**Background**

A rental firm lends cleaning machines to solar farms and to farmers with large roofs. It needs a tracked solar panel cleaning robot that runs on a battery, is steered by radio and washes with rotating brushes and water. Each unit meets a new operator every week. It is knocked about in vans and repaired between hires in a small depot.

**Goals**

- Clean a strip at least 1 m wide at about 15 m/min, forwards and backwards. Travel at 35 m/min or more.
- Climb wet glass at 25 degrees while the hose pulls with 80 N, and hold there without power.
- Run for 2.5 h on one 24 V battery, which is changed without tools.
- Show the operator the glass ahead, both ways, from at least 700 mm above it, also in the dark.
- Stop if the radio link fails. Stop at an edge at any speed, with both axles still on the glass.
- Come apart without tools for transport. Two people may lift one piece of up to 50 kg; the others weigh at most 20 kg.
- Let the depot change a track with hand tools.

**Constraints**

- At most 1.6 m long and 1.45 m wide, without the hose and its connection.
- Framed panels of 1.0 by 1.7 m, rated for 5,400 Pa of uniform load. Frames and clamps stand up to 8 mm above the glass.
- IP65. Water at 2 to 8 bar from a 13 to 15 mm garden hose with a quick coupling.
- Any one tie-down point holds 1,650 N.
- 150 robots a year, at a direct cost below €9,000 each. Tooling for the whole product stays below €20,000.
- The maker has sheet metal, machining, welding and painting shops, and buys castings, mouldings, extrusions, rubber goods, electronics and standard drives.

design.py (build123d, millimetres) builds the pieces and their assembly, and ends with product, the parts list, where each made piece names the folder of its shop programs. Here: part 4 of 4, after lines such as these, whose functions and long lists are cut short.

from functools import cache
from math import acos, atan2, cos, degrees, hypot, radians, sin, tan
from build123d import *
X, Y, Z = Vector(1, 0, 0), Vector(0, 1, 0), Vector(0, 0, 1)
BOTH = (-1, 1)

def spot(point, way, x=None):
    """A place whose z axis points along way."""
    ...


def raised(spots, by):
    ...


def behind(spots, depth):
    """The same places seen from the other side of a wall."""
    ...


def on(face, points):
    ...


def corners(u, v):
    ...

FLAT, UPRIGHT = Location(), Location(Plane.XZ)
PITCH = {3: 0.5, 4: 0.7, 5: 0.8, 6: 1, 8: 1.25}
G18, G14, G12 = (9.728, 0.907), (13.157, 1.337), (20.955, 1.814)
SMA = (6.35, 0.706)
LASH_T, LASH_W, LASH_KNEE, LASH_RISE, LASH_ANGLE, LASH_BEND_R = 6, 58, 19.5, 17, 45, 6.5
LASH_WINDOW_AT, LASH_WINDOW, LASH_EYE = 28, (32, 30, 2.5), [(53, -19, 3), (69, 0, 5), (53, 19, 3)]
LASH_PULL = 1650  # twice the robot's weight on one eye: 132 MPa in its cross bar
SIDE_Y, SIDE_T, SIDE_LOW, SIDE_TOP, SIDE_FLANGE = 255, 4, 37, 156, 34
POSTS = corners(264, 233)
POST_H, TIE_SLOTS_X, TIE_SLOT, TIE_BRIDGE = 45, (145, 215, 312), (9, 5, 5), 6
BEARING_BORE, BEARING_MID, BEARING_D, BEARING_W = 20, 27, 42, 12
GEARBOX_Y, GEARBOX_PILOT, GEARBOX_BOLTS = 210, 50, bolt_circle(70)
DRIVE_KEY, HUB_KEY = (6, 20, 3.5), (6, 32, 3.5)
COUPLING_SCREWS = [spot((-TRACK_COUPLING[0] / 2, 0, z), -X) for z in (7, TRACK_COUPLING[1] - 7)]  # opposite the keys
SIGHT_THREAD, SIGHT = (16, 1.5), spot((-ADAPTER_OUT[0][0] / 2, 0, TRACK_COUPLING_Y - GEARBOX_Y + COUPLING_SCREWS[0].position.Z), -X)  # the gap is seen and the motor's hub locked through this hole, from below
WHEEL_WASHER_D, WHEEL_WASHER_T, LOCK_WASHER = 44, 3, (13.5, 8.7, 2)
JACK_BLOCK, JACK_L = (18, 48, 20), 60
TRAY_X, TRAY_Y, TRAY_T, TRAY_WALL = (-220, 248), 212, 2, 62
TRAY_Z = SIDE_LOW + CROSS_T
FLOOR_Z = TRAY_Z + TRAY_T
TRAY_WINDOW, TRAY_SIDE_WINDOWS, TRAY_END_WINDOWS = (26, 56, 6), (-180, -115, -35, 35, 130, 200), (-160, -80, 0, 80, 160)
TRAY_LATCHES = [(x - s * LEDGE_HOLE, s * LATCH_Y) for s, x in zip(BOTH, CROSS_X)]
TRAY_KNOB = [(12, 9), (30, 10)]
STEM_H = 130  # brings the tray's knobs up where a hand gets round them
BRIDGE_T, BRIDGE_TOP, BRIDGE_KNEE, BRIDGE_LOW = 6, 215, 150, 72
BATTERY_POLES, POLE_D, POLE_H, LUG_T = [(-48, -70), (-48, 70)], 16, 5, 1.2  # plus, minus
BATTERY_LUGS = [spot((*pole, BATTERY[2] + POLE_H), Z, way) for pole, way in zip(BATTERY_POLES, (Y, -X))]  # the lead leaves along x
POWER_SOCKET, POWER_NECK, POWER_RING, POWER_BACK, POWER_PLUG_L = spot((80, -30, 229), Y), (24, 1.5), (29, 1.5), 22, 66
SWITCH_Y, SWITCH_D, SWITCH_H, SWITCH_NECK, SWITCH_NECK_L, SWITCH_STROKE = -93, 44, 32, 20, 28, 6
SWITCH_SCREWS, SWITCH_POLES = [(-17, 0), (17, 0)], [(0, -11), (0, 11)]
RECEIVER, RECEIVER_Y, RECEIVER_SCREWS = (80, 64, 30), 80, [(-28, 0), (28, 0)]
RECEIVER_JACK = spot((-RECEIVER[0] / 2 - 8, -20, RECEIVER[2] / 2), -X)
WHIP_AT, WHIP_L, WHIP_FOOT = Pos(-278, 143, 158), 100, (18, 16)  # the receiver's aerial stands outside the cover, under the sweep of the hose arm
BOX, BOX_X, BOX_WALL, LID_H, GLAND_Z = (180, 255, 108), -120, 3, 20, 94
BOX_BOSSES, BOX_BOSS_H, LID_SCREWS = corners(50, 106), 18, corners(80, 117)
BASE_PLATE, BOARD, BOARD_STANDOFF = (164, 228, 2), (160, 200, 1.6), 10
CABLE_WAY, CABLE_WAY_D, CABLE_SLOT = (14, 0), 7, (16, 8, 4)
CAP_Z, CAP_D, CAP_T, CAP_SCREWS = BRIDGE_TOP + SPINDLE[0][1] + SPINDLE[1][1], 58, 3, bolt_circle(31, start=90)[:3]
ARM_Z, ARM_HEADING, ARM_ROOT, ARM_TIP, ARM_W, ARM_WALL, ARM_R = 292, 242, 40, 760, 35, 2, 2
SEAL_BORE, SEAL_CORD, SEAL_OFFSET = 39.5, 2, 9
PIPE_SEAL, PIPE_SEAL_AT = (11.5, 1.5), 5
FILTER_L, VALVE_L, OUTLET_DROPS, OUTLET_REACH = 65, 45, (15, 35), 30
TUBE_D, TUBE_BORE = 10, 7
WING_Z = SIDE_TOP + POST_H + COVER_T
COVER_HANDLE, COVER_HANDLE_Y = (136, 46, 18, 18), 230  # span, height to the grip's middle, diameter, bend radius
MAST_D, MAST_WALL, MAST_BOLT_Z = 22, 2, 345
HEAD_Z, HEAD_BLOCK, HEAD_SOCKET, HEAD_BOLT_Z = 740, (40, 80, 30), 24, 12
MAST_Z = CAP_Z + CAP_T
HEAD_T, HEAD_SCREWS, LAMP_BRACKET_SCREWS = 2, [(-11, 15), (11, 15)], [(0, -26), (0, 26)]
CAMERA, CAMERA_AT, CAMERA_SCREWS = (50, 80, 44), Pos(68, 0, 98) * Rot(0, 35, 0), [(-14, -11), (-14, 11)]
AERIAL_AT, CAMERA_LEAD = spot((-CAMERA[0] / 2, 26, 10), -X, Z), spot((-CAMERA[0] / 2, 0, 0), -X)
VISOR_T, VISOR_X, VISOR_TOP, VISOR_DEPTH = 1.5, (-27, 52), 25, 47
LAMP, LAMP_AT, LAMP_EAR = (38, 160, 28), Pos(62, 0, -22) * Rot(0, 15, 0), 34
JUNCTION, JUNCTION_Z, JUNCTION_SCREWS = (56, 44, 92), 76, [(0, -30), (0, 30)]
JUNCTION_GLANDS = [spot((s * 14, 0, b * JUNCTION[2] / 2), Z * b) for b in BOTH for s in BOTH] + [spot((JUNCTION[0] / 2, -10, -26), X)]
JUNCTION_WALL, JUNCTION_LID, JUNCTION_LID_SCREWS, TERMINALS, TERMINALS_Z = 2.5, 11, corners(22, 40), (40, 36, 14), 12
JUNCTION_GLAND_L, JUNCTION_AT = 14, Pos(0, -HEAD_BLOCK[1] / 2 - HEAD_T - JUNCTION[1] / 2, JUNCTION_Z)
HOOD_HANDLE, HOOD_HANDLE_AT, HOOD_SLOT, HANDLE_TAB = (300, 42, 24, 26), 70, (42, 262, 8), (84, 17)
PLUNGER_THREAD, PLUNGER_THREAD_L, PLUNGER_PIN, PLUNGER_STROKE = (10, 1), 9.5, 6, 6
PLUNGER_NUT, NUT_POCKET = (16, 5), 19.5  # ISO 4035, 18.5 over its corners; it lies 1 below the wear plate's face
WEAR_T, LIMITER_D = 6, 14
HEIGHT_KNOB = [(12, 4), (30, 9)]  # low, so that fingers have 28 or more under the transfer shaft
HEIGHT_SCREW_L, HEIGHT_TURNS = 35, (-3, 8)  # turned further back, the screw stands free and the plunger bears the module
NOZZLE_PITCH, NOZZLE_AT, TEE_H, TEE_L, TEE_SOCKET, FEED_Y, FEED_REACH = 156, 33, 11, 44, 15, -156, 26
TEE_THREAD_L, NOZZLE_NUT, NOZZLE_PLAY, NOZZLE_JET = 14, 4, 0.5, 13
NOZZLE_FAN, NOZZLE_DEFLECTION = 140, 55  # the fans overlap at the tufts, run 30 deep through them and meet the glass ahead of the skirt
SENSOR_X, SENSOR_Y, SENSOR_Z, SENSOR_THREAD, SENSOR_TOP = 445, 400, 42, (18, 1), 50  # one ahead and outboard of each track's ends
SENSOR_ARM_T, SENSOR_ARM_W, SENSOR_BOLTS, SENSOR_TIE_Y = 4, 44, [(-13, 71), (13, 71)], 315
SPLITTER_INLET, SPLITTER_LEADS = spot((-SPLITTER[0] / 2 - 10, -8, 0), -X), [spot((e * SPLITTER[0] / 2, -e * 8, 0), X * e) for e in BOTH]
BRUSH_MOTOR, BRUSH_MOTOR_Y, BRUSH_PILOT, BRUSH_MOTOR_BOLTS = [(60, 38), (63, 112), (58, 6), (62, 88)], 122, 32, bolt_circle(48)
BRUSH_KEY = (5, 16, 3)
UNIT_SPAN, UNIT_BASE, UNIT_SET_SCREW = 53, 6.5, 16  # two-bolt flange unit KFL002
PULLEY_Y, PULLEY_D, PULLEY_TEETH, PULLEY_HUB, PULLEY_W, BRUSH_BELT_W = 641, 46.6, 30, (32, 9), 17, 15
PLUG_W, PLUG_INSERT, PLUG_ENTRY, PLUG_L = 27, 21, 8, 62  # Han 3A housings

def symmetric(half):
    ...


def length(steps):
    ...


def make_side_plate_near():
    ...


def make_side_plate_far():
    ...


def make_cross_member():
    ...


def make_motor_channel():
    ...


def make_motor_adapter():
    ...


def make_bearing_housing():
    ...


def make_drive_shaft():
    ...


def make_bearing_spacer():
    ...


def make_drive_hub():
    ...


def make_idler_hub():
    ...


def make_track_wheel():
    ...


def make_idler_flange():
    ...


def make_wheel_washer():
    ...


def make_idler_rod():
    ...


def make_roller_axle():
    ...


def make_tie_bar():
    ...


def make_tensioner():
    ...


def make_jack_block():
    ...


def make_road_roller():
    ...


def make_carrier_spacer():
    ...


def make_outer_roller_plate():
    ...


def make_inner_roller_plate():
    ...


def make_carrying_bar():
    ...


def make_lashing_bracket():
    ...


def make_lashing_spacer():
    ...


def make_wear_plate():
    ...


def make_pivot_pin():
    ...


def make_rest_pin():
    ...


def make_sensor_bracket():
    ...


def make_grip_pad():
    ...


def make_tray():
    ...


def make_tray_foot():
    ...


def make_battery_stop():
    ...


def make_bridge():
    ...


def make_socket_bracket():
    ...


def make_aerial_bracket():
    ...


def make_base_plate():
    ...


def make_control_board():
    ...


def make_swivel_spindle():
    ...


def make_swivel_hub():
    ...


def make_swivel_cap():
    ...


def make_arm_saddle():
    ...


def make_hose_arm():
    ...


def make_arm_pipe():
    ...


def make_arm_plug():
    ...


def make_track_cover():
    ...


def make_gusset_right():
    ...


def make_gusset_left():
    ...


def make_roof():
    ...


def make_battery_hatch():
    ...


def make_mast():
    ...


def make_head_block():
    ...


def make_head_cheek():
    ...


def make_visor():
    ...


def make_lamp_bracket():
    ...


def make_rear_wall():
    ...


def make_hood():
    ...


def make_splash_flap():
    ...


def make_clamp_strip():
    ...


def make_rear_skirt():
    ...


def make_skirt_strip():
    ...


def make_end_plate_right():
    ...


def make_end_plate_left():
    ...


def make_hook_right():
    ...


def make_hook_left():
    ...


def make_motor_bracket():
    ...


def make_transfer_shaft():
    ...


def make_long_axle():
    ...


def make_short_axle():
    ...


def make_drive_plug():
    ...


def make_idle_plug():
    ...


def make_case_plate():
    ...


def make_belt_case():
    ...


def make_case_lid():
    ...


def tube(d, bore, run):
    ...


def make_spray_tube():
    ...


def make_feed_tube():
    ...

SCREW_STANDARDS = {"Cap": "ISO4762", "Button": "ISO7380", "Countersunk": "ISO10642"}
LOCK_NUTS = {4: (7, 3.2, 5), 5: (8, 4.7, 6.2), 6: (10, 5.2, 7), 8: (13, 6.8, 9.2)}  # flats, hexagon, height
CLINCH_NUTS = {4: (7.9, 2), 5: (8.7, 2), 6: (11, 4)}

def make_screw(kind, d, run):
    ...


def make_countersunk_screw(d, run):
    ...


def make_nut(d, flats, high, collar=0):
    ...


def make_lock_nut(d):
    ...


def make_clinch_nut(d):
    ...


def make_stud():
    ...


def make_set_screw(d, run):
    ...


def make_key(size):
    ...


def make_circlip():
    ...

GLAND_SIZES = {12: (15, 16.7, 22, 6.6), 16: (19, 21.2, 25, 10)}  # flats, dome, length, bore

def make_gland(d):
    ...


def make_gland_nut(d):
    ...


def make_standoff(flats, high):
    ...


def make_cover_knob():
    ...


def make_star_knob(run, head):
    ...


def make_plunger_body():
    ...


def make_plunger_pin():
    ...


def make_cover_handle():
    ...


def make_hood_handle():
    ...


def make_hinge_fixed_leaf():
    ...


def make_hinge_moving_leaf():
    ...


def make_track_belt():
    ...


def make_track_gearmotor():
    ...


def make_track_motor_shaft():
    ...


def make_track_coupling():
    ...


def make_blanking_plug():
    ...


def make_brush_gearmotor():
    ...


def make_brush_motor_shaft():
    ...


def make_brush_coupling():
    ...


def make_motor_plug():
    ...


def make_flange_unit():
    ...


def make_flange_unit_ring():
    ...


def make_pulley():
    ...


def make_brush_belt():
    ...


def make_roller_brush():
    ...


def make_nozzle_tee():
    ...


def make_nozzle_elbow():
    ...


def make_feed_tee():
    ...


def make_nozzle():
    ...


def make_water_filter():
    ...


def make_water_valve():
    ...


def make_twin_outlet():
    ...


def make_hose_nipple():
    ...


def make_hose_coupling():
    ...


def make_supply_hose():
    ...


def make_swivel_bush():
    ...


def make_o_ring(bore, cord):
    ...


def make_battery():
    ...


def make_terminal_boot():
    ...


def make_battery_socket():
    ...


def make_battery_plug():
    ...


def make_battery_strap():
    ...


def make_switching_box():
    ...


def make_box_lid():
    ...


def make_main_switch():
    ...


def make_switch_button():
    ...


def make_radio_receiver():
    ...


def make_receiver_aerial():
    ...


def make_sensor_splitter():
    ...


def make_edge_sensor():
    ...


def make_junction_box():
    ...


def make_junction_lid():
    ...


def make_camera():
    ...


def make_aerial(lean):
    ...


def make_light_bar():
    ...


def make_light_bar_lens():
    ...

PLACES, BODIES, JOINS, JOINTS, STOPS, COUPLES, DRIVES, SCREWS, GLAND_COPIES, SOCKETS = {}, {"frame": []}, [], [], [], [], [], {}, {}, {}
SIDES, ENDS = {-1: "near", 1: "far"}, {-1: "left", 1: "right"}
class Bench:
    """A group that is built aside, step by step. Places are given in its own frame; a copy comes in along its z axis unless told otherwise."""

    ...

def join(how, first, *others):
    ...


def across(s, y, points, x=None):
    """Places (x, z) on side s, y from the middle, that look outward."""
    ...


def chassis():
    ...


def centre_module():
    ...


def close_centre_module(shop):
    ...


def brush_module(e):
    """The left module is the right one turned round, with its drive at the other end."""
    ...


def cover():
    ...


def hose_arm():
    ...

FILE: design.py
def mast_head():
    head, half = Bench("mast head", Pos(0, 0, HEAD_Z)), HEAD_BLOCK[1] / 2
    head.put("Head block", FLAT)
    head.put("Lamp bracket", FLAT, -Z)
    head.screws("Button", 5, 12, behind(on(FLAT, LAMP_BRACKET_SCREWS), HEAD_T))
    head.put("Mast", Pos(0, 0, MAST_Z - HEAD_Z), -Z)
    bolt = [spot((HEAD_BLOCK[0] / 2, 0, HEAD_BOLT_Z), X)]
    head.screws("Button", 5, 50, bolt)
    head.nuts(5, behind(bolt, HEAD_BLOCK[0]))
    for s in BOTH:
        head.put("Head cheek", Pos(0, s * (half + HEAD_T / 2) - HEAD_T / 2, 0) * UPRIGHT, Y * s)
        head.screws("Button", 5, 12, across(s, half + HEAD_T, HEAD_SCREWS))
        if s < 0:
            head.put("Junction box", JUNCTION_AT, -Y)
            head.screws("Button", 4, 8, behind(across(s, half, [(x, JUNCTION_Z + z) for x, z in JUNCTION_SCREWS]), 0))
    for e, aerial in zip(BOTH, ("Upright aerial", "Leaning aerial")):
        camera, lamp = (Rot(0, 0, 90 - 90 * e) * place for place in (CAMERA_AT, LAMP_AT))
        head.put("Camera", camera, X * e, 90)
        head.put("Visor", camera)
        head.screws("Button", 4, 10, [camera * p for s in BOTH for p in across(s, half + HEAD_T + VISOR_T, CAMERA_SCREWS)])
        head.put(aerial, camera * AERIAL_AT, travel=10)
        light = [head.enter("Light bar", lamp), head.enter("Light bar lens", lamp * spot((LAMP[0] / 2, 0, 0), X))]
        head.step(light, -Z, 50)
        join("glue", *light)  # the lens comes sealed in
        head.screws("Button", 5, 8, [lamp * p for s in BOTH for p in across(s, LAMP[1] / 2 + HEAD_T, [(0, 0)])])
    return head


def robot():
    shop = Bench("robot")
    shop.take(chassis(), Z, 50)
    shop.take(close_centre_module(centre_module()), Z, 200)
    for latch in on(Pos(0, 0, FLOOR_Z), TRAY_LATCHES):
        join("glue", shop.put("Knob stem", latch, travel=20), shop.put("Tray knob", latch * Pos(0, 0, STEM_H), travel=20))  # locked together for good
    for e in BOTH:
        pins = {f"Plunger pin-{corners(1, 1).index((e, s)) + 1}": -Y * s * PLUNGER_STROKE for s in BOTH}
        shop.take(brush_module(e), X * e, 160)
        shop.steps[-1]["aside"] = pins
    for motor, (socket, body) in SOCKETS.items():
        join("press", motor, shop.put("Motor plug", socket, travel=20, body=body))  # plugged by hand and held by the socket's lever
    shop.take(cover(), Z, 220)
    shop.several("Cover knob", on(Pos(0, 0, WING_Z), POSTS), 20)
    shop.take(hose_arm(), Z, 130)
    shop.put("Swivel cap", Pos(0, 0, CAP_Z))
    shop.screws("Button", 4, 10, on(Pos(0, 0, MAST_Z), CAP_SCREWS))
    shop.take(mast_head(), Z, 60)
    bolt = across(-1, MAST_D / 2, [(0, MAST_BOLT_Z)])
    shop.screws("Button", 5, 30, bolt)
    shop.nuts(5, behind(bolt, MAST_D))
    lid = Pos(0, 0, HEAD_Z) * JUNCTION_AT * spot((0, -JUNCTION[1] / 2 - JUNCTION_LID, 0), Y)
    shop.put("Junction lid", lid, -Y)
    shop.screws("Cap", 3, 16, behind(on(lid, JUNCTION_LID_SCREWS), -3))
    return shop.steps


# Wiring
# VBAT, 24 V, 41 A at most: battery (50 A fuse inside), its own leads and keyed 50 A plug, main switch, M5 terminals J1 and J2 (85 A); 10 mm2 silicone wire (75 A).
# The battery is changed and charged by that plug; its leads and boots stay on it.
# Each motor, 10 A, 25 A for 5 s: stop relay (closed once its rail is precharged, and read back), 20 A fuse and H-bridge; J3 to J6, AWG12 to the Han plugs.
# +24V, 2.1 A at most on a 4 A fuse: receiver J7, RUN, and the board's +12V and +5V converters.
# +24V_MAST, 2.2 A at most on a 4 A fuse: cameras and lights J11. +24V_EDGE, 0.1 A on a 2 A fuse: edge sensors J8 and J9.
# RUN, 1.5 A: +24V through the receiver's stop relay; it feeds the precharge, K1 to K4, both brakes (in the track cables) and the valve J10.
# The stop button on the transmitter, or a lost radio link, opens RUN: relays and bridges both cut the drives off, the brakes fall in by their fast clamp and the valve shuts.
# Cleaning at 16 m/min takes a mean of 13 A (tracks 4, brushes 7, the rest 2), so 35 Ah last 2.7 h.

FREE_LENGTHS = {
    "switch": [135], "plus": [145, 140], "minus": [160, 200], "plus pole": [175], "minus pole": [66],
    "near track": [70, 280], "far track": [70, 270], "left brush": [73, 325], "right brush": [73, 285, 290],
    "near sensors": [76, 130], "far sensors": [76, 130], "left sensor": [124, 71, 99, 280, 115], "right sensor": [122, 71, 99, 280, 115],
    "receiver": [76, 230], "aerial": [160, 130], "valve": [72, 120], "mast feed": [72, 110, 205, 58], "mast": [60, 335, 57],
    "left camera": [130, 24], "right camera": [130, 24], "left light": [61, 64], "right light": [61, 64], "left water hose": [595], "right water hose": [595],
}
MOTOR_CABLE, SENSOR_CABLE, SENSOR_LEAD = ("grey 4x3.3 cable", 9.5), ("4x0.5 cable", 5.7), ("3x0.34 cable", 4.5)
IN_TURN, M12_PINS = range(1, 6), (1, 3, 4)  # three cores on an A-coded M12 plug (IEC 61076-2-101): plus, minus, switched line


def where(copy, place=FLAT):
    piece, number = copy.rsplit("-", 1)
    return PLACES[piece][int(number) - 1] * place


def end(copy, by, place, **more):
    mouth = Plane(where(copy, place))
    return {"on": copy, "by": by, "at": mouth.origin, "out": mouth.z_dir, **more}


def gland(copy, place):
    return {"by": copy, "at": where(copy, place).position, "along": Plane(where(copy, place)).z_dir}


def box_gland(name):
    return gland(GLAND_COPIES[name], Pos(0, 0, 8))


def last_gland_nut():
    return f"Gland nut M12-{len(PLACES['Gland nut M12'])}"


def tie(copy, at, along, after):
    return {"tie": copy, "at": at, "along": along, "after": after}


def socket(ref):
    return {"board": "Control board-1", "ref": ref, "fitted_in_place": True, "keyed": "coding pins"}


def run(name, way, holds):
    """Lists a run of ends (names), holds (dicts) and points, with the free length after each end and hold."""
    lengths, via = iter(FREE_LENGTHS[name]), []
    for item in way[:-1]:
        if isinstance(item, dict):
            holds[label := f"hold {len(holds) + 1}"] = item
            item = label
        via += [item, next(lengths)] if isinstance(item, str) else [list(item)]
    return via + way[-1:]


def cable(name, first, way, last, kind, cores=(), after=None, pins=(IN_TURN, IN_TURN)):
    """One cable or hose; cores are (net, colour, amps), or None for a free pin, and take the pins of each end in their order."""
    holds, sheath = {}, {"kind": kind[0], "d": kind[1], "from": "a", "to": "b"}
    if cores:
        sheath["cores"] = [[core[0], str(a), str(b), *core[1:]] for core, a, b in zip(cores, *pins) if core]
    return {"name": name.capitalize(), "after": after or last_gland_nut(), "ends": {"a": first, "b": last},
            "runs": [run(name, ["a", *way, "b"], holds)], "holds": holds, "cables": [sheath]}


def motor_cables():
    tray_tie = tie("Tray-1", (TRAY_SIDE_WINDOWS[4], 7.2 - TRAY_Y, TRAY_Z + TRAY_WALL - 9), X, "Battery stop-1")
    ways = {
        "near track": [(-194, -197, 137), (-241, -213, 150), (-287, -197, 161)],
        "far track": [(-194, 192, 137), (-241, 207, 148), (-289, 190, 158)],
        "left brush": [(-142, -190, 146), (-205, -204, 170), (-265, -180, 184), (-295, -130, 189)],
        "right brush": [(-46, -186, 130), (40, -196, 110), tray_tie, (200, -202, 112), (255, -190, 150), (290, -135, 184)],
    }
    for k, ((name, way), motor) in enumerate(zip(ways.items(), SOCKETS), 1):
        net, plug, braked = name.split()[0].upper(), f"Motor plug-{k}", "track" in name
        amps, brake = (10, [("RUN", "grey 1.5 mm2", 0.45), ("BRAKE", "white 1.5 mm2", 0.45)]) if braked else (9, [])
        last = {**end(plug, "heavy-duty 4", Pos(0, 0, PLUG_L)), "on": motor, "drawn": plug, "after": plug, "fitted_in_place": True, "keyed": "coding pins"}
        first = {**socket(f"J{k + 2}"), "keyed": "each reaches only the socket under its gland"}
        yield cable(name, first, [box_gland(name), *way], last, MOTOR_CABLE, [(f"{net}_A", "brown", amps), (f"{net}_B", "black", amps), *brake])


def sensor_cables():
    """Pins as IEC 60947-5-2: 1 plus, 3 minus, 4 output; a splitter puts its second sensor on 2."""
    plus, minus = ("+24V_EDGE", "brown", 0.05), ("GND", "blue", 0.05)
    for k, s in enumerate(BOTH, 1):
        name, splitter, edge = f"{SIDES[s]} sensors", f"Sensor splitter-{k}", {e: f"{SIDES[s]}_{ENDS[e]}_EDGE".upper() for e in BOTH}
        last = end(splitter, "M12 4", SPLITTER_INLET, after="Tray knob-2")
        yield cable(name, socket(f"J{7 + k}"), [box_gland(name), (-108, s * 185, 146), (-108, s * 215, 162)], last, SENSOR_CABLE,
                    [plus, (edge[1], "white", 0.01), minus, (edge[-1], "black", 0.01)])
        for e, lead in zip(BOTH, SPLITTER_LEADS):
            ties = [tie(f"Side plate {SIDES[s]}-1", (e * x, s * (SIDE_Y - SIDE_FLANGE + 2), SIDE_TOP + 2.5), X, "Cover post-1") for x in TIE_SLOTS_X]
            corner = corners(1, 1).index((e, s)) + 1
            under_horn = [(e * 365, s * 210, 135), (e * 385, s * 215, 75), (e * 405, s * 252, 40), (e * 424, s * 276, 46)]
            on_bracket = tie(f"Sensor bracket-{corner}", (e * SENSOR_X, s * SENSOR_TIE_Y, SENSOR_Z + 2.5), Y, "Cover post-1")
            last = end(f"Edge sensor-{corner}", "M8 4", Pos(0, 0, SENSOR_TOP), exit=-Y * s)
            yield {**cable(f"{ENDS[e]} sensor", end(splitter, "lead", lead), [*ties, *under_horn, on_bracket], last, SENSOR_LEAD,
                           [plus, None, minus, (edge[e], "black", 0.01)], "Cover post-1"), "name": f"{SIDES[s]} {ENDS[e]} sensor".capitalize()}


def signal_cables():
    last = end("Radio receiver-1", "lead", spot((-RECEIVER[0] / 2 - 16, 0, RECEIVER[2] / 2), -X), after="@bridge")
    yield cable("receiver", socket("J7"), [box_gland("receiver"), (-128, 178, 160), (-128, 150, 195), (-108, 98, 224)], last, ("5x0.25 screened cable", 5.6),
                [("+24V", "brown", 1.6), ("GND", "blue", 0.1), ("RX", "white", 0.01), ("TX", "grey", 0.01), ("RUN", "black", 1.5)])
    first, last = end("Receiver aerial-1", "lead", spot((0, -WHIP_FOOT[0] / 2, WHIP_FOOT[1] / 2), -Y)), end("Radio receiver-1", "SMA", RECEIVER_JACK)
    on_lid = {"by": "tape", "on": "Box lid-1", "at": (-170, 62, FLOOR_Z + BOX[2] + LID_H + 1.6), "along": X}
    yield cable("aerial", first, [(-262, 85, 171), on_lid, (-110, 60, 200)], last, ("RG316 coax", 2.6), after="@bridge")
    last = end("Water valve-1", "lead", spot((34, 15, -VALVE_L / 2), Y), after="@bridge")
    yield cable("valve", socket("J10"), [box_gland("valve"), (26, 74, 126)], last, ("2x0.75 cable", 5.5), [("RUN", "brown", 0.33), ("VALVE", "blue", 0.33)])


def mast_cables():
    box, side = "Junction box-1", MAST_D / 2 + 3.1
    inlets = [gland(box, s) for s in raised(JUNCTION_GLANDS, JUNCTION_GLAND_L / 2 - 1)]
    mast_tie = lambda turn, z: tie("Mast-1", (Rot(0, 0, turn) * Pos(side, 0, z)).position, Z, "@mast head")
    terminal = lambda x, y, b: end(box, "spring", spot((x, y, TERMINALS_Z + TERMINALS[2] * (b > 0)), Z * b), row=X, pitch=3.5)
    way = [box_gland("mast"), (16, 50, 137), (12, 22, 150), tie("Water filter-1", (12, 13.4, 177), Z, "@bridge"), (*CABLE_WAY, BRIDGE_TOP), (*CABLE_WAY, ARM_Z), (*CABLE_WAY, MAST_Z + 5), mast_tie(60, 372)]
    kind, cores = ("3x0.75 cable", 5.7), [("+24V_MAST", "brown", 1.8), ("GND", "blue", 0.3), ("LIGHT", "black", 1.5)]
    plug = lambda out, other: {"on": "Mast-1", "by": "M12 4", "at": (-8, 17.5, 465), "out": out, "mates": other, "after": "@mast head", "fitted_in_place": True}
    yield cable("mast feed", socket("J11"), way, plug(-Z, "Mast.a"), kind, cores, pins=(IN_TURN, M12_PINS))
    way = [mast_tie(60, 560), (30, -4, 630), (32, -62, 690), (45, -104, 745), (66, -84, 786), inlets[4]]
    yield cable("mast", plug(Z, "Mast feed.b"), way, terminal(0, -10, -1), kind, cores, "Light bar-2", (M12_PINS, IN_TURN))
    for k, e in enumerate(BOTH):
        thin, x, done = ("2x0.25 cable", 4), e * 14, "Light bar-2"
        yield cable(f"{ENDS[e]} camera", end(f"Camera-{k + 1}", "lead", CAMERA_LEAD), [(e * 20, -12, 882), (x, -45, 900), inlets[2 + k]], terminal(x, 0, 1), thin,
                    [("+24V_MAST", "brown", 0.13), ("GND", "blue", 0.13)], done)
        lead = spot((-LAMP[0] / 2, e * JUNCTION_AT.position.Y, -6), -X)
        yield cable(f"{ENDS[e]} light", end(f"Light bar-{k + 1}", "lead", lead), [inlets[k]], terminal(x, 0, -1), thin, [("+24V_MAST", "brown", 0.75), ("LIGHT", "blue", 0.75)], done)


def battery_harnesses():
    holds, red, black, inlet = {}, "10 mm2 silicone red", "10 mm2 silicone black", "Battery socket-1"
    studs = [end("Main switch-1", "ring M6", spot((*p, -SWITCH_H - POLE_H), X), row=-Z, after="@bridge") for p in SWITCH_POLES]
    cups = [end(inlet, "solder", spot((s * 4.5, 0, -POWER_BACK), -Z), after="@bridge") for s in BOTH]
    lugs = [{"board": "Control board-1", "ref": ref, "by": "ring M5", "out": X, "fitted_in_place": True} for ref in ("J1", "J2")]
    runs = [run("switch", ["inlet plus", (72, -85, 215), (55, -104, 178), "switch in"], holds),
            run("plus", ["switch out", (45, -72, 166), (35, -44, 142), box_gland("plus"), (-58, -20, 122), (-62, 12, 90), "board plus"], holds),
            run("minus", ["board minus", (-68, -20, 96), (-64, -62, 128), box_gland("minus"), (50, -84, 138), (84, -86, 190), "inlet minus"], holds)]
    yield {"name": "Battery leads", "after": last_gland_nut(), "runs": runs, "holds": holds,
           "ends": {"board plus": lugs[0], "board minus": lugs[1], "inlet plus": cups[0], "inlet minus": cups[1], "switch in": studs[0], "switch out": studs[1]},
           "wires": [["BATTERY", "inlet plus.1", "switch in.1", red, 41], ["VBAT", "switch out.1", "board plus.1", red, 41], ["GND", "inlet minus.1", "board minus.1", black, 41]]}
    poles = [end("Battery-1", "ring M6", s * Rot(0, 90, 0), row=Z) for s in BATTERY_LUGS]
    plug = {**end("Battery plug-1", "heavy-duty 2", Pos(0, 0, POWER_PLUG_L)), "on": inlet, "drawn": "Battery plug-1", "amps": 50, "mm2": 10}
    runs = [run("plus pole", ["plug", (100, 60, 234), (122, 30, 230), (130, -25, 214), "plus"], {}), run("minus pole", ["plug", (90, 62, 217), "minus"], {})]
    yield {"name": "Battery pigtail", "after": "Battery plug-1", "runs": runs, "ends": {"plug": plug, "plus": poles[0], "minus": poles[1]},
           "wires": [["BATTERY", "plus.1", "plug.1", red, 41], ["GND", "minus.1", "plug.2", black, 41]]}


def hoses():
    ways = [(-12, -125, 90), (-80, -168, 90), (-175, -168, 114), (-228, -165, 139), (-300, -160, 149), (-390, -156, 170)], [(12, -120, 70), (80, -168, 76), (175, -168, 108), (255, -165, 139), (360, -158, 165)]
    for k, (e, drop, way) in enumerate(zip(BOTH, OUTLET_DROPS, ways), 1):
        first, last = end("Twin outlet-1", "fitting", spot((0, -OUTLET_REACH, -drop), -Y)), end(f"Feed tee-{k}", "fitting", Pos(0, 0, FEED_REACH))
        yield cable(f"{ENDS[e]} water hose", first, way, last, (f"blue PU hose {TUBE_D}x{TUBE_BORE}", TUBE_D), after="Motor plug-4")


def harnesses():
    return [*battery_harnesses(), *motor_cables(), *sensor_cables(), *signal_cables(), *mast_cables(), *hoses()]


# Parts list

def made(material, finish, *names, **more):
    return {name: {"folder": name.lower().replace(" ", "_"), "material": material, "finish": finish, **more} for name in names}


def bought(title, finish, material, grams, *thread_lists, **more):
    return {"bought": title, "finish": finish, "material": material, "grams": grams, "threads": sum(thread_lists, []), **more}


def threads(size, spots, depth, male=False):
    d, pitch = size if isinstance(size, tuple) else (size, PITCH[size])
    return [{"male": male, "d": d, "pitch": pitch, "from": s.position, "to": (s * Pos(0, 0, -depth)).position} for s in spots]


def made_pieces():
    sheet_alloy, bar_alloy, bare, dark = "aluminium 5052-H32", "aluminium 6061-T6", "aluminium", "#23282e paint"
    return {
        **made(sheet_alloy, bare, "Side plate near", "Side plate far", "Cross member", "Motor channel", "Outer roller plate", "Inner roller plate", "Socket bracket", "Aerial bracket",
               "Tray", "Battery stop", "Bridge", "Base plate", "Rear wall", "Clamp strip", "End plate right", "End plate left", "Motor bracket", "Case plate", "Case lid"),
        **made(sheet_alloy, dark, "Track cover", "Gusset right", "Gusset left", "Hood", "Skirt strip", "Head cheek", "Visor", "Lamp bracket", "Sensor bracket"),
        **made(sheet_alloy, "#f2c018 paint", "Roof", "Battery hatch"),
        **made("stainless steel 304", "stainless steel", "Wheel washer", "Lashing bracket", "Swivel cap", "Arm saddle", "Hook right", "Hook left", "Arm pipe"),
        **made("stainless steel 303", "stainless steel", "Drive shaft", "Bearing spacer", "Idler rod", "Roller axle", "Pivot pin", "Rest pin", "Swivel spindle", "Transfer shaft", "Long axle"),
        **made(bar_alloy, bare, "Motor adapter", "Bearing housing", "Drive hub", "Idler hub", "Tie bar", "Tensioner", "Jack block", "Carrier spacer", "Lashing spacer",
               "Head block", "Short axle", "Idle plug", "Swivel hub", "Arm plug"),
        **made("aluminium 6063-T6", bare, "Hose arm", "Mast"),
        **made("aluminium 6063-T6", "black paint", "Carrying bar"),
        **made("acetal (POM)", "#ecebe2 plastic", "Road roller", "Wear plate", "Belt case"),
        **made("acetal (POM)", "#ecebe2 plastic", "Drive wheel", "Idler wheel", folder="track_wheel"),
        **made("acetal (POM)", "black plastic", "Idler flange", "Tray foot", "Drive plug"),
        **made("rubber CR", "black rubber", "Grip pad"),
        **made("rubber EPDM", "black rubber", "Rear skirt"),
        **made("rubber EPDM", "#d9832e plastic", "Splash flap"),
        **made("PA12", "#b9bfc6 plastic", "Spray tube", "Feed tube"),
        **made("FR4", "green", "Control board"),
    }

def bought_pieces():
    # Threads in plastic housings and knobs are metal inserts; a unit is listed by its main material
    steel, under, black = "stainless steel", Rot(180, 0, 0), "black plastic"
    track_motor = "DC gear motor 24 V 200 W IP65, planetary gearbox 36:1 with lip seal, spring-applied brake 1.5 N m, Han 3A socket"
    brush_motor = "DC gear motor 24 V 180 W IP65, planetary gearbox 9:1 with lip seal, Han 3A socket"
    unit, plunger = "sealed stainless flange bearing unit KFL002, bore 15", "stainless index plunger M10x1 with spring and rest position (lock-out), pin 6"
    hinge, switch, lamp = "torque hinge 40 x 40, 1 N m, countersunk, with end stop at 180 degrees", "push-on, push-off battery isolator switch 48 V 100 A IP67", "LED light bar 24 V 18 W IP67"
    return {
        **{name: {"bought": f"{SCREW_STANDARDS[kind]} M{d}x{run}", "finish": steel} for name, (kind, d, run) in SCREWS.items()},
        **{f"Lock nut M{d}": {"bought": f"ISO10511 M{d}", "finish": steel} for d in LOCK_NUTS},
        **{f"Clinch nut M{d}": {"bought": f"CLINCH M{d}", "finish": steel} for d in CLINCH_NUTS},
        **{f"Gland M{d}": {"bought": f"GLAND M{d}"} for d in GLAND_SIZES},
        **{f"Gland nut M{d}": bought(f"gland lock nut M{d}x1.5", "#a9adb0 plastic", "PA6", 1, threads((d, 1.5), [under], 5)) for d in GLAND_SIZES},
        "Jack screw": bought(f"fully threaded socket cap screw M8x{JACK_L}, A2", steel, steel, 26, threads(8, [FLAT], JACK_L, True)),
        "Jam nut M8": {"bought": "ISO4035 M8", "finish": steel}, **{f"Washer M{d}": {"bought": f"ISO7089 M{d}", "finish": steel} for d in (6, 8)},
        **{f"Set screw {size}": {"bought": f"ISO4026 {size}", "finish": steel} for size in ("M4x4", "M5x8", "M6x10")},
        "Roof stud": {"bought": "STUD M4x10", "finish": "#f2c018 paint"}, "Tray stud": {"bought": "STUD M4x10", "finish": steel}, "Board standoff": {"bought": "STANDOFF M3x10"},
        "Bearing outer ring": {"bought": "BEARING 6004", "finish": steel}, "Bearing inner ring": {"bought": "BEARING 6004", "finish": steel},  # 2RS, stainless, clearance C3
        "Swivel seal": {"bought": f"ORING {SEAL_BORE}x{SEAL_CORD}", "material": "rubber EPDM"},
        "Pipe seal": {"bought": "ORING {}x{}".format(*PIPE_SEAL), "material": "rubber EPDM"},
        "Compression limiter": bought(f"knurled compression limiter for M8, {LIMITER_D} x {WEAR_T}", steel, steel, 5),
        "Lock washer M8": bought("wedge lock washer DIN 25201 M8, A4", steel, steel, 1.3),
        "Large washer M5": bought("washer ISO 7093 M5, A2", steel, steel, 1.5),
        "Large washer M8": bought("washer ISO 7093 M8, A2", steel, steel, 6),
        "Drive key": bought("parallel key DIN 6885 A 6x6x20", steel, steel, 5),
        "Hub key": bought("parallel key DIN 6885 A 6x6x32", steel, steel, 9),
        "Brush key": bought("parallel key DIN 6885 A 5x5x16", steel, steel, 3),
        "Circlip": bought("circlip DIN 472 42x1.75, spring clip for bores", steel, "stainless spring steel 301", 5, flexible=True),
        "Cover post": bought("hexagon standoff M6x45, male and female", steel, steel, 48, threads(6, [FLAT], 10, True), threads(6, [Pos(0, 0, POST_H)], 16)),
        "Knob stem": bought("hexagon standoff M6x130, male and female", steel, steel, 88, threads(6, [FLAT], 10, True), threads(6, [Pos(0, 0, STEM_H)], 16)),
        "Cover knob": bought("knurled thumb screw M6x12", black, "PA6", 8, threads(6, [FLAT], 12, True)),
        "Tray knob": bought("star knob screw M6x10", black, "PA6", 12, threads(6, [FLAT], 10, True)),
        "Height screw": bought(f"low star knob screw M6x{HEIGHT_SCREW_L} with locking patch", black, "PA6", 16, threads(6, [FLAT], HEIGHT_SCREW_L, True)),
        "Plunger body": bought(plunger, steel, steel, 18, threads(PLUNGER_THREAD, [under], PLUNGER_THREAD_L, True)),
        "Plunger pin": bought(plunger, black, steel, 14),
        "Plunger nut": {"bought": "ISO4035 M10x1", "finish": steel},
        "Cover handle": bought("bow handle 136 mm, M6 inserts", black, "PA6-GF30", 70, threads(6, on(under, symmetric([(COVER_HANDLE[0] / 2, 0)])), 12)),
        "Hood handle": bought("bow handle 300 mm, M6 inserts", black, "PA6-GF30", 210, threads(6, on(under, symmetric([(HOOD_HANDLE[0] / 2, 0)])), 14)),
        "Hinge fixed leaf": bought(hinge, black, "acetal (POM)", 9), "Hinge moving leaf": bought(hinge, black, "acetal (POM)", 5),
        "Track belt": bought("polyurethane timing belt 100 T10-1700 with K13 guide, steel cords", "#e4e2d6 plastic", "TPU", 900),
        "Track gearmotor": bought(track_motor, "black paint", "steel", 3600, threads(6, on(FLAT, GEARBOX_BOLTS), 12)),
        "Track motor shaft": bought(track_motor, steel, steel, 200),
        "Track coupling": bought("Oldham coupling 40 x 50, stainless hubs and bronze slider, bores 20 with keyways, 80 N m", steel, steel, 370, threads(6, COUPLING_SCREWS, 10)),
        "Blanking plug": bought("slotted blanking plug M16x1.5", black, "PA6", 2, threads(SIGHT_THREAD, [FLAT], 8, True)),
        "Brush gearmotor": bought(brush_motor, "#3a3b3d paint", "steel", 2500, threads(5, on(FLAT, BRUSH_MOTOR_BOLTS) + behind(on(FLAT, BRUSH_MOTOR_BOLTS), length(BRUSH_MOTOR)), 11)),
        "Brush motor shaft": bought(brush_motor, steel, steel, 95),
        "Brush coupling": bought("jaw coupling 32 x 47, bores 15 with keyways, 12 N m", "aluminium", "aluminium", 75),
        "Motor plug": bought("Han 3A metal plug with Q 4/0 insert, 40 A", "#9da3a8 paint", "zinc", 75),
        "Flange unit": bought(unit, "#55585c paint", steel, 70),
        "Flange unit ring": bought(unit, steel, steel, 30, threads(4, [spot((11.5, 0, UNIT_SET_SCREW), X)], 4)),
        "Pulley": bought("timing pulley HTD 30-5M-15, bore 15 with keyway", "aluminium", "aluminium", 85, threads(5, [spot((0, PULLEY_HUB[0] / 2, PULLEY_HUB[1] / 2), Y)], 8.5)),
        "Brush belt": bought("timing belt HTD 500-5M-15", "black rubber", "rubber CR", 30),
        "Yellow brush": bought("helical roller brush 170 x 1200, standard nylon bristles in a PP-GF30 core", "#d8c21c plastic", "PA6", 3000),
        "Green brush": bought("helical roller brush 170 x 1200, hard nylon bristles in a PP-GF30 core", "#12854a plastic", "PA6", 3000),
        "Nozzle tee": bought("push-in branch tee 10 mm, G1/8, 10 bar", "#1c2740 plastic", "acetal (POM)", 20, threads(G18, [FLAT], TEE_THREAD_L, True)),
        "Nozzle elbow": bought("push-in elbow 10 mm, G1/8, 10 bar", "#1c2740 plastic", "acetal (POM)", 16, threads(G18, [FLAT], TEE_THREAD_L, True)),
        "Feed tee": bought("push-in tee 10 mm, 10 bar", "#1f4fb0 plastic", "acetal (POM)", 15),
        "Nozzle nut": bought("lock nut G1/8", steel, steel, 3, threads(G18, [under], NOZZLE_NUT)),
        "Nozzle": bought(f"deflector nozzle G1/8, flat spray of {NOZZLE_FAN} degrees turned by {NOZZLE_DEFLECTION}, 0.35 l/min at 3 bar", steel, steel, 11, threads(G18, [under], 9)),
        "Water filter": bought("in-line strainer G1/4 with screw cap, 100 mesh, 10 bar", steel, steel, 150, threads(G14, [under, Pos(0, 0, -FILTER_L)], 9, True)),
        "Water valve": bought("solenoid valve G1/4, 24 V 8 W, 10 bar, IP65", black, "brass", 300, threads(G14, [FLAT, *behind([FLAT], VALVE_L)], 11)),
        "Twin outlet": bought("double push-in swivel elbow 10 mm, G1/4, 10 bar", "#1f4fb0 plastic", "acetal (POM)", 50, threads(G14, [under], 9, True)),
        "Hose nipple": bought("garden quick-coupling nipple G1/2", steel, steel, 60, threads(G12, [FLAT], 10, True)),
        "Hose coupling": bought("garden quick coupling for 13 to 15 mm hose", "#c8553c plastic", "acetal (POM)", 35),
        "Supply hose": bought("garden hose 13 mm, 20 bar", "#e8cf18 plastic", "PVC", 45),
        "Swivel bush": bought("flanged polymer plain bearing bush 40 x 44 x 12", "#55585c plastic", "acetal (POM)", 6),
        "Battery": bought("lithium battery 25.2 V 35 Ah IP67, with protection (BMS), thermistor, 50 A fuse and handle", black, "ABS", 5600, threads(6, BATTERY_LUGS, 12)),
        "Terminal boot": bought("rubber boot for an M6 terminal, packed with grease", "black rubber", "rubber EPDM", 3),
        "Battery socket": bought("keyed round power inlet, 2 pins, 50 A, IP68, potted back", black, "PA6", 35, threads(POWER_NECK, [FLAT], 10, True), threads(POWER_RING, [Pos(0, 0, 15)], 12, True)),
        "Socket nut": bought("thin nut M24x1.5", black, "PA6", 2, threads(POWER_NECK, [under], 5)),
        "Battery plug": bought("keyed round power plug, 2 shrouded contacts, 50 A, IP68, with screw ring", "#2a6fd0 plastic", "PA6", 60, threads(POWER_RING, [Pos(0, 0, 15)], 11)),
        "Battery strap": bought("webbing strap 25 mm with cam buckle", "#303236 plastic", "fabric", 45),
        "Switching box": bought("polycarbonate enclosure 255 x 180 x 128, IP67", "#a9adb0 plastic", "PC", 560, threads(4, on(Pos(0, 0, BOX[2]), LID_SCREWS), 14),
                                threads(5, on(Pos(0, 0, BOX_BOSS_H), BOX_BOSSES) + on(under, BOX_BOSSES), 8)),
        "Box lid": bought("clear enclosure lid 255 x 180 with foamed gasket", "clear", "PC", 220),
        "Main switch": bought(switch, black, "PA6-GF30", 120, threads(4, on(FLAT, SWITCH_SCREWS), 9), threads(6, behind(on(FLAT, SWITCH_POLES), SWITCH_H + POLE_H), 12)),
        "Switch button": bought(switch, "#7a1612 plastic", "PA6", 10),
        "Radio receiver": bought("radio remote receiver 24 V 2 W IP66, 200 m, with stop relay and SMA aerial socket", "#a9b4c0 plastic", "PC", 180, threads(4, on(under, RECEIVER_SCREWS), 9)),
        "Receiver aerial": bought("whip aerial 2.4 GHz IP67, M8 stud, with lead", black, "ABS", 25, threads(8, [FLAT], 9, True)),
        "Sensor splitter": bought("Y splitter IP67, M12 to two sensor leads", black, "TPU", 35),
        "Edge sensor": bought("ultrasonic sensor M18, 24 V 0.5 W, 20 to 250 mm, IP67, M8 socket", black, "PA6", 25, threads(SENSOR_THREAD, [FLAT], 10, True)),
        "Sensor nut": bought("thin plastic nut M18x1", black, "PA6", 1, threads(SENSOR_THREAD, [under], 4)),
        "Junction box": bought("junction box 92 x 56 x 44 IP66 with terminals and six glands, one blanked", "#aab3b8 plastic", "PC", 110, threads(4, on(spot((0, JUNCTION[1] / 2, 0), Y), JUNCTION_SCREWS), 8),
                               threads(3, on(spot((0, -JUNCTION[1] / 2, 0), -Y), JUNCTION_LID_SCREWS), 10)),
        "Junction lid": bought("junction box lid 92 x 56 with foamed gasket", "#aab3b8 plastic", "PC", 22),
        "Camera": bought("radio camera 24 V 3 W IP68", black, "aluminium", 220, threads(4, [spot((x, s * CAMERA[1] / 2, z), Y * s) for s in BOTH for x, z in CAMERA_SCREWS], 8), threads(SMA, [AERIAL_AT], 7)),
        **{name: bought("swivel aerial 2.4 GHz, SMA", black, "ABS", 10, threads(SMA, [FLAT], 6, True)) for name in ("Upright aerial", "Leaning aerial")},
        "Light bar": bought(lamp, "black paint", "aluminium", 230, threads(5, [spot((0, s * LAMP[1] / 2, 0), Y * s) for s in BOTH], 10)),
        "Light bar lens": bought(lamp, "#e8ecf0 plastic", "PC", 15),
    }


def copies(piece, shape):
    return [place * shape for place in PLACES[piece]]


if __name__ == "__main__":
    order = robot()
    assembly = Compound(children=[
        *copies("Side plate near", make_side_plate_near()),  # Side plate near
        *copies("Motor channel", make_motor_channel()),  # Motor channel
        *copies("Cross member", make_cross_member()),  # Cross member
        *copies("Jack block", make_jack_block()),  # Jack block
        *copies("Side plate far", make_side_plate_far()),  # Side plate far
        *copies("Plunger body", make_plunger_body()),  # Plunger body
        *copies("Plunger pin", make_plunger_pin()),  # Plunger pin
        *copies("Plunger nut", make_nut(PLUNGER_THREAD[0], *PLUNGER_NUT)),  # Plunger nut
        *copies("Wear plate", make_wear_plate()),  # Wear plate
        *copies("Compression limiter", tube(LIMITER_D, 8.4, WEAR_T)),  # Compression limiter
        *copies("Pivot pin", make_pivot_pin()),  # Pivot pin
        *copies("Rest pin", make_rest_pin()),  # Rest pin
        *copies("Sensor bracket", make_sensor_bracket()),  # Sensor bracket
        *copies("Edge sensor", make_edge_sensor()),  # Edge sensor
        *copies("Sensor nut", make_nut(SENSOR_THREAD[0], 24, 4)),  # Sensor nut
        *copies("Sensor splitter", make_sensor_splitter()),  # Sensor splitter
        *copies("Idler rod", make_idler_rod()),  # Idler rod
        *copies("Track gearmotor", make_track_gearmotor()),  # Track gearmotor
        *copies("Track motor shaft", make_track_motor_shaft()),  # Track motor shaft
        *copies("Motor adapter", make_motor_adapter()),  # Motor adapter
        *copies("Bearing housing", make_bearing_housing()),  # Bearing housing
        *copies("Bearing outer ring", tube(BEARING_D, BEARING_MID + 0.4, BEARING_W)),  # Bearing outer ring
        *copies("Bearing inner ring", tube(BEARING_MID, BEARING_BORE, BEARING_W)),  # Bearing inner ring
        *copies("Bearing spacer", make_bearing_spacer()),  # Bearing spacer
        *copies("Circlip", make_circlip()),  # Circlip
        *copies("Drive shaft", make_drive_shaft()),  # Drive shaft
        *copies("Drive key", make_key(DRIVE_KEY)),  # Drive key
        *copies("Hub key", make_key(HUB_KEY)),  # Hub key
        *copies("Track coupling", make_track_coupling()),  # Track coupling
        *copies("Set screw M6x10", make_set_screw(6, 10)),  # Set screw M6x10
        *copies("Blanking plug", make_blanking_plug()),  # Blanking plug
        *copies("Drive hub", make_drive_hub()),  # Drive hub
        *copies("Drive wheel", make_track_wheel()),  # Drive wheel
        *copies("Large washer M5", tube(15, 5.3, 1.2)),  # Large washer M5
        *copies("Wheel washer", make_wheel_washer()),  # Wheel washer
        *copies("Lock washer M8", tube(*LOCK_WASHER)),  # Lock washer M8
        *copies("Tensioner", make_tensioner()),  # Tensioner
        *copies("Washer M6", tube(12, 6.4, 1.6)),  # Washer M6
        *copies("Jack screw", make_screw("Cap", 8, JACK_L)),  # Jack screw
        *copies("Idler hub", make_idler_hub()),  # Idler hub
        *copies("Idler wheel", make_track_wheel()),  # Idler wheel
        *copies("Large washer M8", tube(24, 8.4, 2)),  # Large washer M8
        *copies("Inner roller plate", make_inner_roller_plate()),  # Inner roller plate
        *copies("Roller axle", make_roller_axle()),  # Roller axle
        *copies("Carrying bar", make_carrying_bar()),  # Carrying bar
        *copies("Carrier spacer", make_carrier_spacer()),  # Carrier spacer
        *copies("Tie bar", make_tie_bar()),  # Tie bar
        *copies("Road roller", make_road_roller()),  # Road roller
        *copies("Track belt", make_track_belt()),  # Track belt
        *copies("Grip pad", make_grip_pad()),  # Grip pad
        *copies("Idler flange", make_idler_flange()),  # Idler flange
        *copies("Outer roller plate", make_outer_roller_plate()),  # Outer roller plate
        *copies("Washer M8", tube(16, 8.4, 1.6)),  # Washer M8
        *copies("Lashing spacer", make_lashing_spacer()),  # Lashing spacer
        *copies("Lashing bracket", make_lashing_bracket()),  # Lashing bracket
        *copies("Cover post", make_standoff(13, POST_H)),  # Cover post
        *copies("Tray", make_tray()),  # Tray
        *copies("Tray stud", make_stud()),  # Tray stud
        *copies("Aerial bracket", make_aerial_bracket()),  # Aerial bracket
        *copies("Receiver aerial", make_receiver_aerial()),  # Receiver aerial
        *copies("Jam nut M8", make_nut(8, 13, 4)),  # Jam nut M8
        *copies("Tray foot", make_tray_foot()),  # Tray foot
        *copies("Battery stop", make_battery_stop()),  # Battery stop
        *copies("Base plate", make_base_plate()),  # Base plate
        *copies("Board standoff", tube(4.2, 3, BOARD_STANDOFF)),  # Board standoff
        *copies("Switching box", make_switching_box()),  # Switching box
        *copies("Control board", make_control_board()),  # Control board
        *copies("Box lid", make_box_lid()),  # Box lid
        *copies("Bridge", make_bridge()),  # Bridge
        *copies("Swivel spindle", make_swivel_spindle()),  # Swivel spindle
        *copies("Water filter", make_water_filter()),  # Water filter
        *copies("Water valve", make_water_valve()),  # Water valve
        *copies("Twin outlet", make_twin_outlet()),  # Twin outlet
        *copies("Main switch", make_main_switch()),  # Main switch
        *copies("Switch button", make_switch_button()),  # Switch button
        *copies("Radio receiver", make_radio_receiver()),  # Radio receiver
        *copies("Socket bracket", make_socket_bracket()),  # Socket bracket
        *copies("Battery socket", make_battery_socket()),  # Battery socket
        *copies("Socket nut", make_nut(POWER_NECK[0], 30, 5)),  # Socket nut
        *copies("Battery", make_battery()),  # Battery
        *copies("Battery strap", make_battery_strap()),  # Battery strap
        *copies("Battery plug", make_battery_plug()),  # Battery plug
        *copies("Terminal boot", make_terminal_boot()),  # Terminal boot
        *copies("Knob stem", make_standoff(10, STEM_H)),  # Knob stem
        *copies("Tray knob", make_star_knob(10, TRAY_KNOB)),  # Tray knob
        *copies("Rear wall", make_rear_wall()),  # Rear wall
        *copies("Hook right", make_hook_right()),  # Hook right
        *copies("Height screw", make_star_knob(HEIGHT_SCREW_L, HEIGHT_KNOB)),  # Height screw
        *copies("Hook left", make_hook_left()),  # Hook left
        *copies("Nozzle elbow", make_nozzle_elbow()),  # Nozzle elbow
        *copies("Spray tube", make_spray_tube()),  # Spray tube
        *copies("Nozzle tee", make_nozzle_tee()),  # Nozzle tee
        *copies("Feed tube", make_feed_tube()),  # Feed tube
        *copies("Feed tee", make_feed_tee()),  # Feed tee
        *copies("Nozzle nut", make_nut(G18[0], 14, NOZZLE_NUT)),  # Nozzle nut
        *copies("Nozzle", make_nozzle()),  # Nozzle
        *copies("Hood", make_hood()),  # Hood
        *copies("Hood handle", make_hood_handle()),  # Hood handle
        *copies("Splash flap", make_splash_flap()),  # Splash flap
        *copies("Clamp strip", make_clamp_strip()),  # Clamp strip
        *copies("Rear skirt", make_rear_skirt()),  # Rear skirt
        *copies("Skirt strip", make_skirt_strip()),  # Skirt strip
        *copies("End plate right", make_end_plate_right()),  # End plate right
        *copies("Green brush", make_roller_brush()),  # Green brush
        *copies("Drive plug", make_drive_plug()),  # Drive plug
        *copies("Long axle", make_long_axle()),  # Long axle
        *copies("End plate left", make_end_plate_left()),  # End plate left
        *copies("Short axle", make_short_axle()),  # Short axle
        *copies("Idle plug", make_idle_plug()),  # Idle plug
        *copies("Brush gearmotor", make_brush_gearmotor()),  # Brush gearmotor
        *copies("Brush motor shaft", make_brush_motor_shaft()),  # Brush motor shaft
        *copies("Motor bracket", make_motor_bracket()),  # Motor bracket
        *copies("Transfer shaft", make_transfer_shaft()),  # Transfer shaft
        *copies("Brush key", make_key(BRUSH_KEY)),  # Brush key
        *copies("Brush coupling", make_brush_coupling()),  # Brush coupling
        *copies("Flange unit", make_flange_unit()),  # Flange unit
        *copies("Flange unit ring", make_flange_unit_ring()),  # Flange unit ring
        *copies("Set screw M4x4", make_set_screw(4, 4)),  # Set screw M4x4
        *copies("Case plate", make_case_plate()),  # Case plate
        *copies("Pulley", make_pulley()),  # Pulley
        *copies("Set screw M5x8", make_set_screw(5, 8)),  # Set screw M5x8
        *copies("Brush belt", make_brush_belt()),  # Brush belt
        *copies("Belt case", make_belt_case()),  # Belt case
        *copies("Case lid", make_case_lid()),  # Case lid
        *copies("Yellow brush", make_roller_brush()),  # Yellow brush
        *copies("Motor plug", make_motor_plug()),  # Motor plug
        *copies("Roof", make_roof()),  # Roof
        *copies("Roof stud", make_stud()),  # Roof stud
        *copies("Track cover", make_track_cover()),  # Track cover
        *copies("Cover handle", make_cover_handle()),  # Cover handle
        *copies("Gusset left", make_gusset_left()),  # Gusset left
        *copies("Gusset right", make_gusset_right()),  # Gusset right
        *copies("Battery hatch", make_battery_hatch()),  # Battery hatch
        *copies("Hinge fixed leaf", make_hinge_fixed_leaf()),  # Hinge fixed leaf
        *copies("Hinge moving leaf", make_hinge_moving_leaf()),  # Hinge moving leaf
        *copies("Cover knob", make_cover_knob()),  # Cover knob
        *copies("Swivel hub", make_swivel_hub()),  # Swivel hub
        *copies("Swivel seal", make_o_ring(SEAL_BORE, SEAL_CORD)),  # Swivel seal
        *copies("Swivel bush", make_swivel_bush()),  # Swivel bush
        *copies("Arm pipe", make_arm_pipe()),  # Arm pipe
        *copies("Pipe seal", make_o_ring(*PIPE_SEAL)),  # Pipe seal
        *copies("Arm plug", make_arm_plug()),  # Arm plug
        *copies("Hose arm", make_hose_arm()),  # Hose arm
        *copies("Arm saddle", make_arm_saddle()),  # Arm saddle
        *copies("Hose nipple", make_hose_nipple()),  # Hose nipple
        *copies("Hose coupling", make_hose_coupling()),  # Hose coupling
        *copies("Supply hose", make_supply_hose()),  # Supply hose
        *copies("Swivel cap", make_swivel_cap()),  # Swivel cap
        *copies("Head block", make_head_block()),  # Head block
        *copies("Lamp bracket", make_lamp_bracket()),  # Lamp bracket
        *copies("Mast", make_mast()),  # Mast
        *copies("Head cheek", make_head_cheek()),  # Head cheek
        *copies("Junction box", make_junction_box()),  # Junction box
        *copies("Camera", make_camera()),  # Camera
        *copies("Visor", make_visor()),  # Visor
        *copies("Upright aerial", make_aerial(66)),  # Upright aerial
        *copies("Light bar", make_light_bar()),  # Light bar
        *copies("Light bar lens", make_light_bar_lens()),  # Light bar lens
        *copies("Leaning aerial", make_aerial(0)),  # Leaning aerial
        *copies("Junction lid", make_junction_lid()),  # Junction lid
        *copies("Button screw M4x10", make_screw("Button", 4, 10)),  # Button screw M4x10
        *copies("Button screw M4x12", make_screw("Button", 4, 12)),  # Button screw M4x12
        *copies("Button screw M4x14", make_screw("Button", 4, 14)),  # Button screw M4x14
        *copies("Button screw M4x8", make_screw("Button", 4, 8)),  # Button screw M4x8
        *copies("Button screw M5x10", make_screw("Button", 5, 10)),  # Button screw M5x10
        *copies("Button screw M5x12", make_screw("Button", 5, 12)),  # Button screw M5x12
        *copies("Button screw M5x30", make_screw("Button", 5, 30)),  # Button screw M5x30
        *copies("Button screw M5x50", make_screw("Button", 5, 50)),  # Button screw M5x50
        *copies("Button screw M5x8", make_screw("Button", 5, 8)),  # Button screw M5x8
        *copies("Button screw M6x10", make_screw("Button", 6, 10)),  # Button screw M6x10
        *copies("Button screw M6x12", make_screw("Button", 6, 12)),  # Button screw M6x12
        *copies("Button screw M6x16", make_screw("Button", 6, 16)),  # Button screw M6x16
        *copies("Button screw M8x12", make_screw("Button", 8, 12)),  # Button screw M8x12
        *copies("Button screw M8x16", make_screw("Button", 8, 16)),  # Button screw M8x16
        *copies("Button screw M8x20", make_screw("Button", 8, 20)),  # Button screw M8x20
        *copies("Button screw M8x50", make_screw("Button", 8, 50)),  # Button screw M8x50
        *copies("Button screw M8x70", make_screw("Button", 8, 70)),  # Button screw M8x70
        *copies("Cap screw M3x16", make_screw("Cap", 3, 16)),  # Cap screw M3x16
        *copies("Cap screw M3x8", make_screw("Cap", 3, 8)),  # Cap screw M3x8
        *copies("Cap screw M4x25", make_screw("Cap", 4, 25)),  # Cap screw M4x25
        *copies("Cap screw M4x30", make_screw("Cap", 4, 30)),  # Cap screw M4x30
        *copies("Cap screw M4x65", make_screw("Cap", 4, 65)),  # Cap screw M4x65
        *copies("Cap screw M5x12", make_screw("Cap", 5, 12)),  # Cap screw M5x12
        *copies("Cap screw M5x20", make_screw("Cap", 5, 20)),  # Cap screw M5x20
        *copies("Cap screw M5x25", make_screw("Cap", 5, 25)),  # Cap screw M5x25
        *copies("Cap screw M6x20", make_screw("Cap", 6, 20)),  # Cap screw M6x20
        *copies("Cap screw M6x35", make_screw("Cap", 6, 35)),  # Cap screw M6x35
        *copies("Cap screw M6x60", make_screw("Cap", 6, 60)),  # Cap screw M6x60
        *copies("Cap screw M8x16", make_screw("Cap", 8, 16)),  # Cap screw M8x16
        *copies("Cap screw M8x25", make_screw("Cap", 8, 25)),  # Cap screw M8x25
        *copies("Cap screw M8x40", make_screw("Cap", 8, 40)),  # Cap screw M8x40
        *copies("Countersunk screw M4x12", make_countersunk_screw(4, 12)),  # Countersunk screw M4x12
        *copies("Clinch nut M4", make_clinch_nut(4)),  # Clinch nut M4
        *copies("Clinch nut M5", make_clinch_nut(5)),  # Clinch nut M5
        *copies("Clinch nut M6", make_clinch_nut(6)),  # Clinch nut M6
        *copies("Gland M12", make_gland(12)),  # Gland M12
        *copies("Gland M16", make_gland(16)),  # Gland M16
        *copies("Gland nut M12", make_gland_nut(12)),  # Gland nut M12
        *copies("Gland nut M16", make_gland_nut(16)),  # Gland nut M16
        *copies("Lock nut M4", make_lock_nut(4)),  # Lock nut M4
        *copies("Lock nut M5", make_lock_nut(5)),  # Lock nut M5
        *copies("Lock nut M6", make_lock_nut(6)),  # Lock nut M6
        *copies("Lock nut M8", make_lock_nut(8)),  # Lock nut M8
    ])
    product = {
        "name": "Tracked solar panel cleaning robot",
        "yearly": 150,
        "pieces": {**made_pieces(), **bought_pieces()},
        "bodies": BODIES,
        "joins": JOINS,
        "joints": JOINTS,
        "stops": STOPS,
        "couples": COUPLES,
        "drives": DRIVES,
        "tools": [{"on": "Hose nipple-1", "at": where("Hose nipple-1", Pos(0, 0, 20)).position, "payload_kg": 8}],  # the hose that it trails
        "harnesses": harnesses(),
        "order": order,
        "show": [
            {"move": {"near track": 540, "far track": 540, "left brush drive": 1080, "right brush drive": -1080, "hose arm": -55}, "seconds": 2.5, "steady": True},
            {"move": {"near track": 900, "far track": 180, "left brush drive": 1800, "right brush drive": -1800, "hose arm": 110}, "seconds": 2, "steady": True},
            {"move": {"near track": 540, "far track": -180, "left brush drive": 1080, "right brush drive": -1080, "hose arm": 130}, "seconds": 1.5, "steady": True},
        ],
        "spec": {
            "size": [1450, None, None], "grams": 80000, "volts": 24, "ip": 65, "run_hours": 2.5, "mates": [["Arm plug-1", "G1/2"]],
            "loads": [{"on": "Hose nipple-1", "newtons": 80, "way": [0, 0, -1]}, {"in": "Arm pipe-1", "bar": 8},
                      *[{"on": "Lashing bracket-1", "newtons": LASH_PULL, "way": way, "at": where("Lashing bracket-1", Pos(LASH_EYE[0][0] - 4, 0, LASH_RISE)).position} for way in (-Y, -X)]],
            "flows": [{"of": "water", "bar": 8, "in": where("Hose nipple-1", Pos(0, 0, 20)).position, "out": where("Twin outlet-1", Pos(0, 5 - OUTLET_REACH, -OUTLET_DROPS[0])).position}],
        },
    }
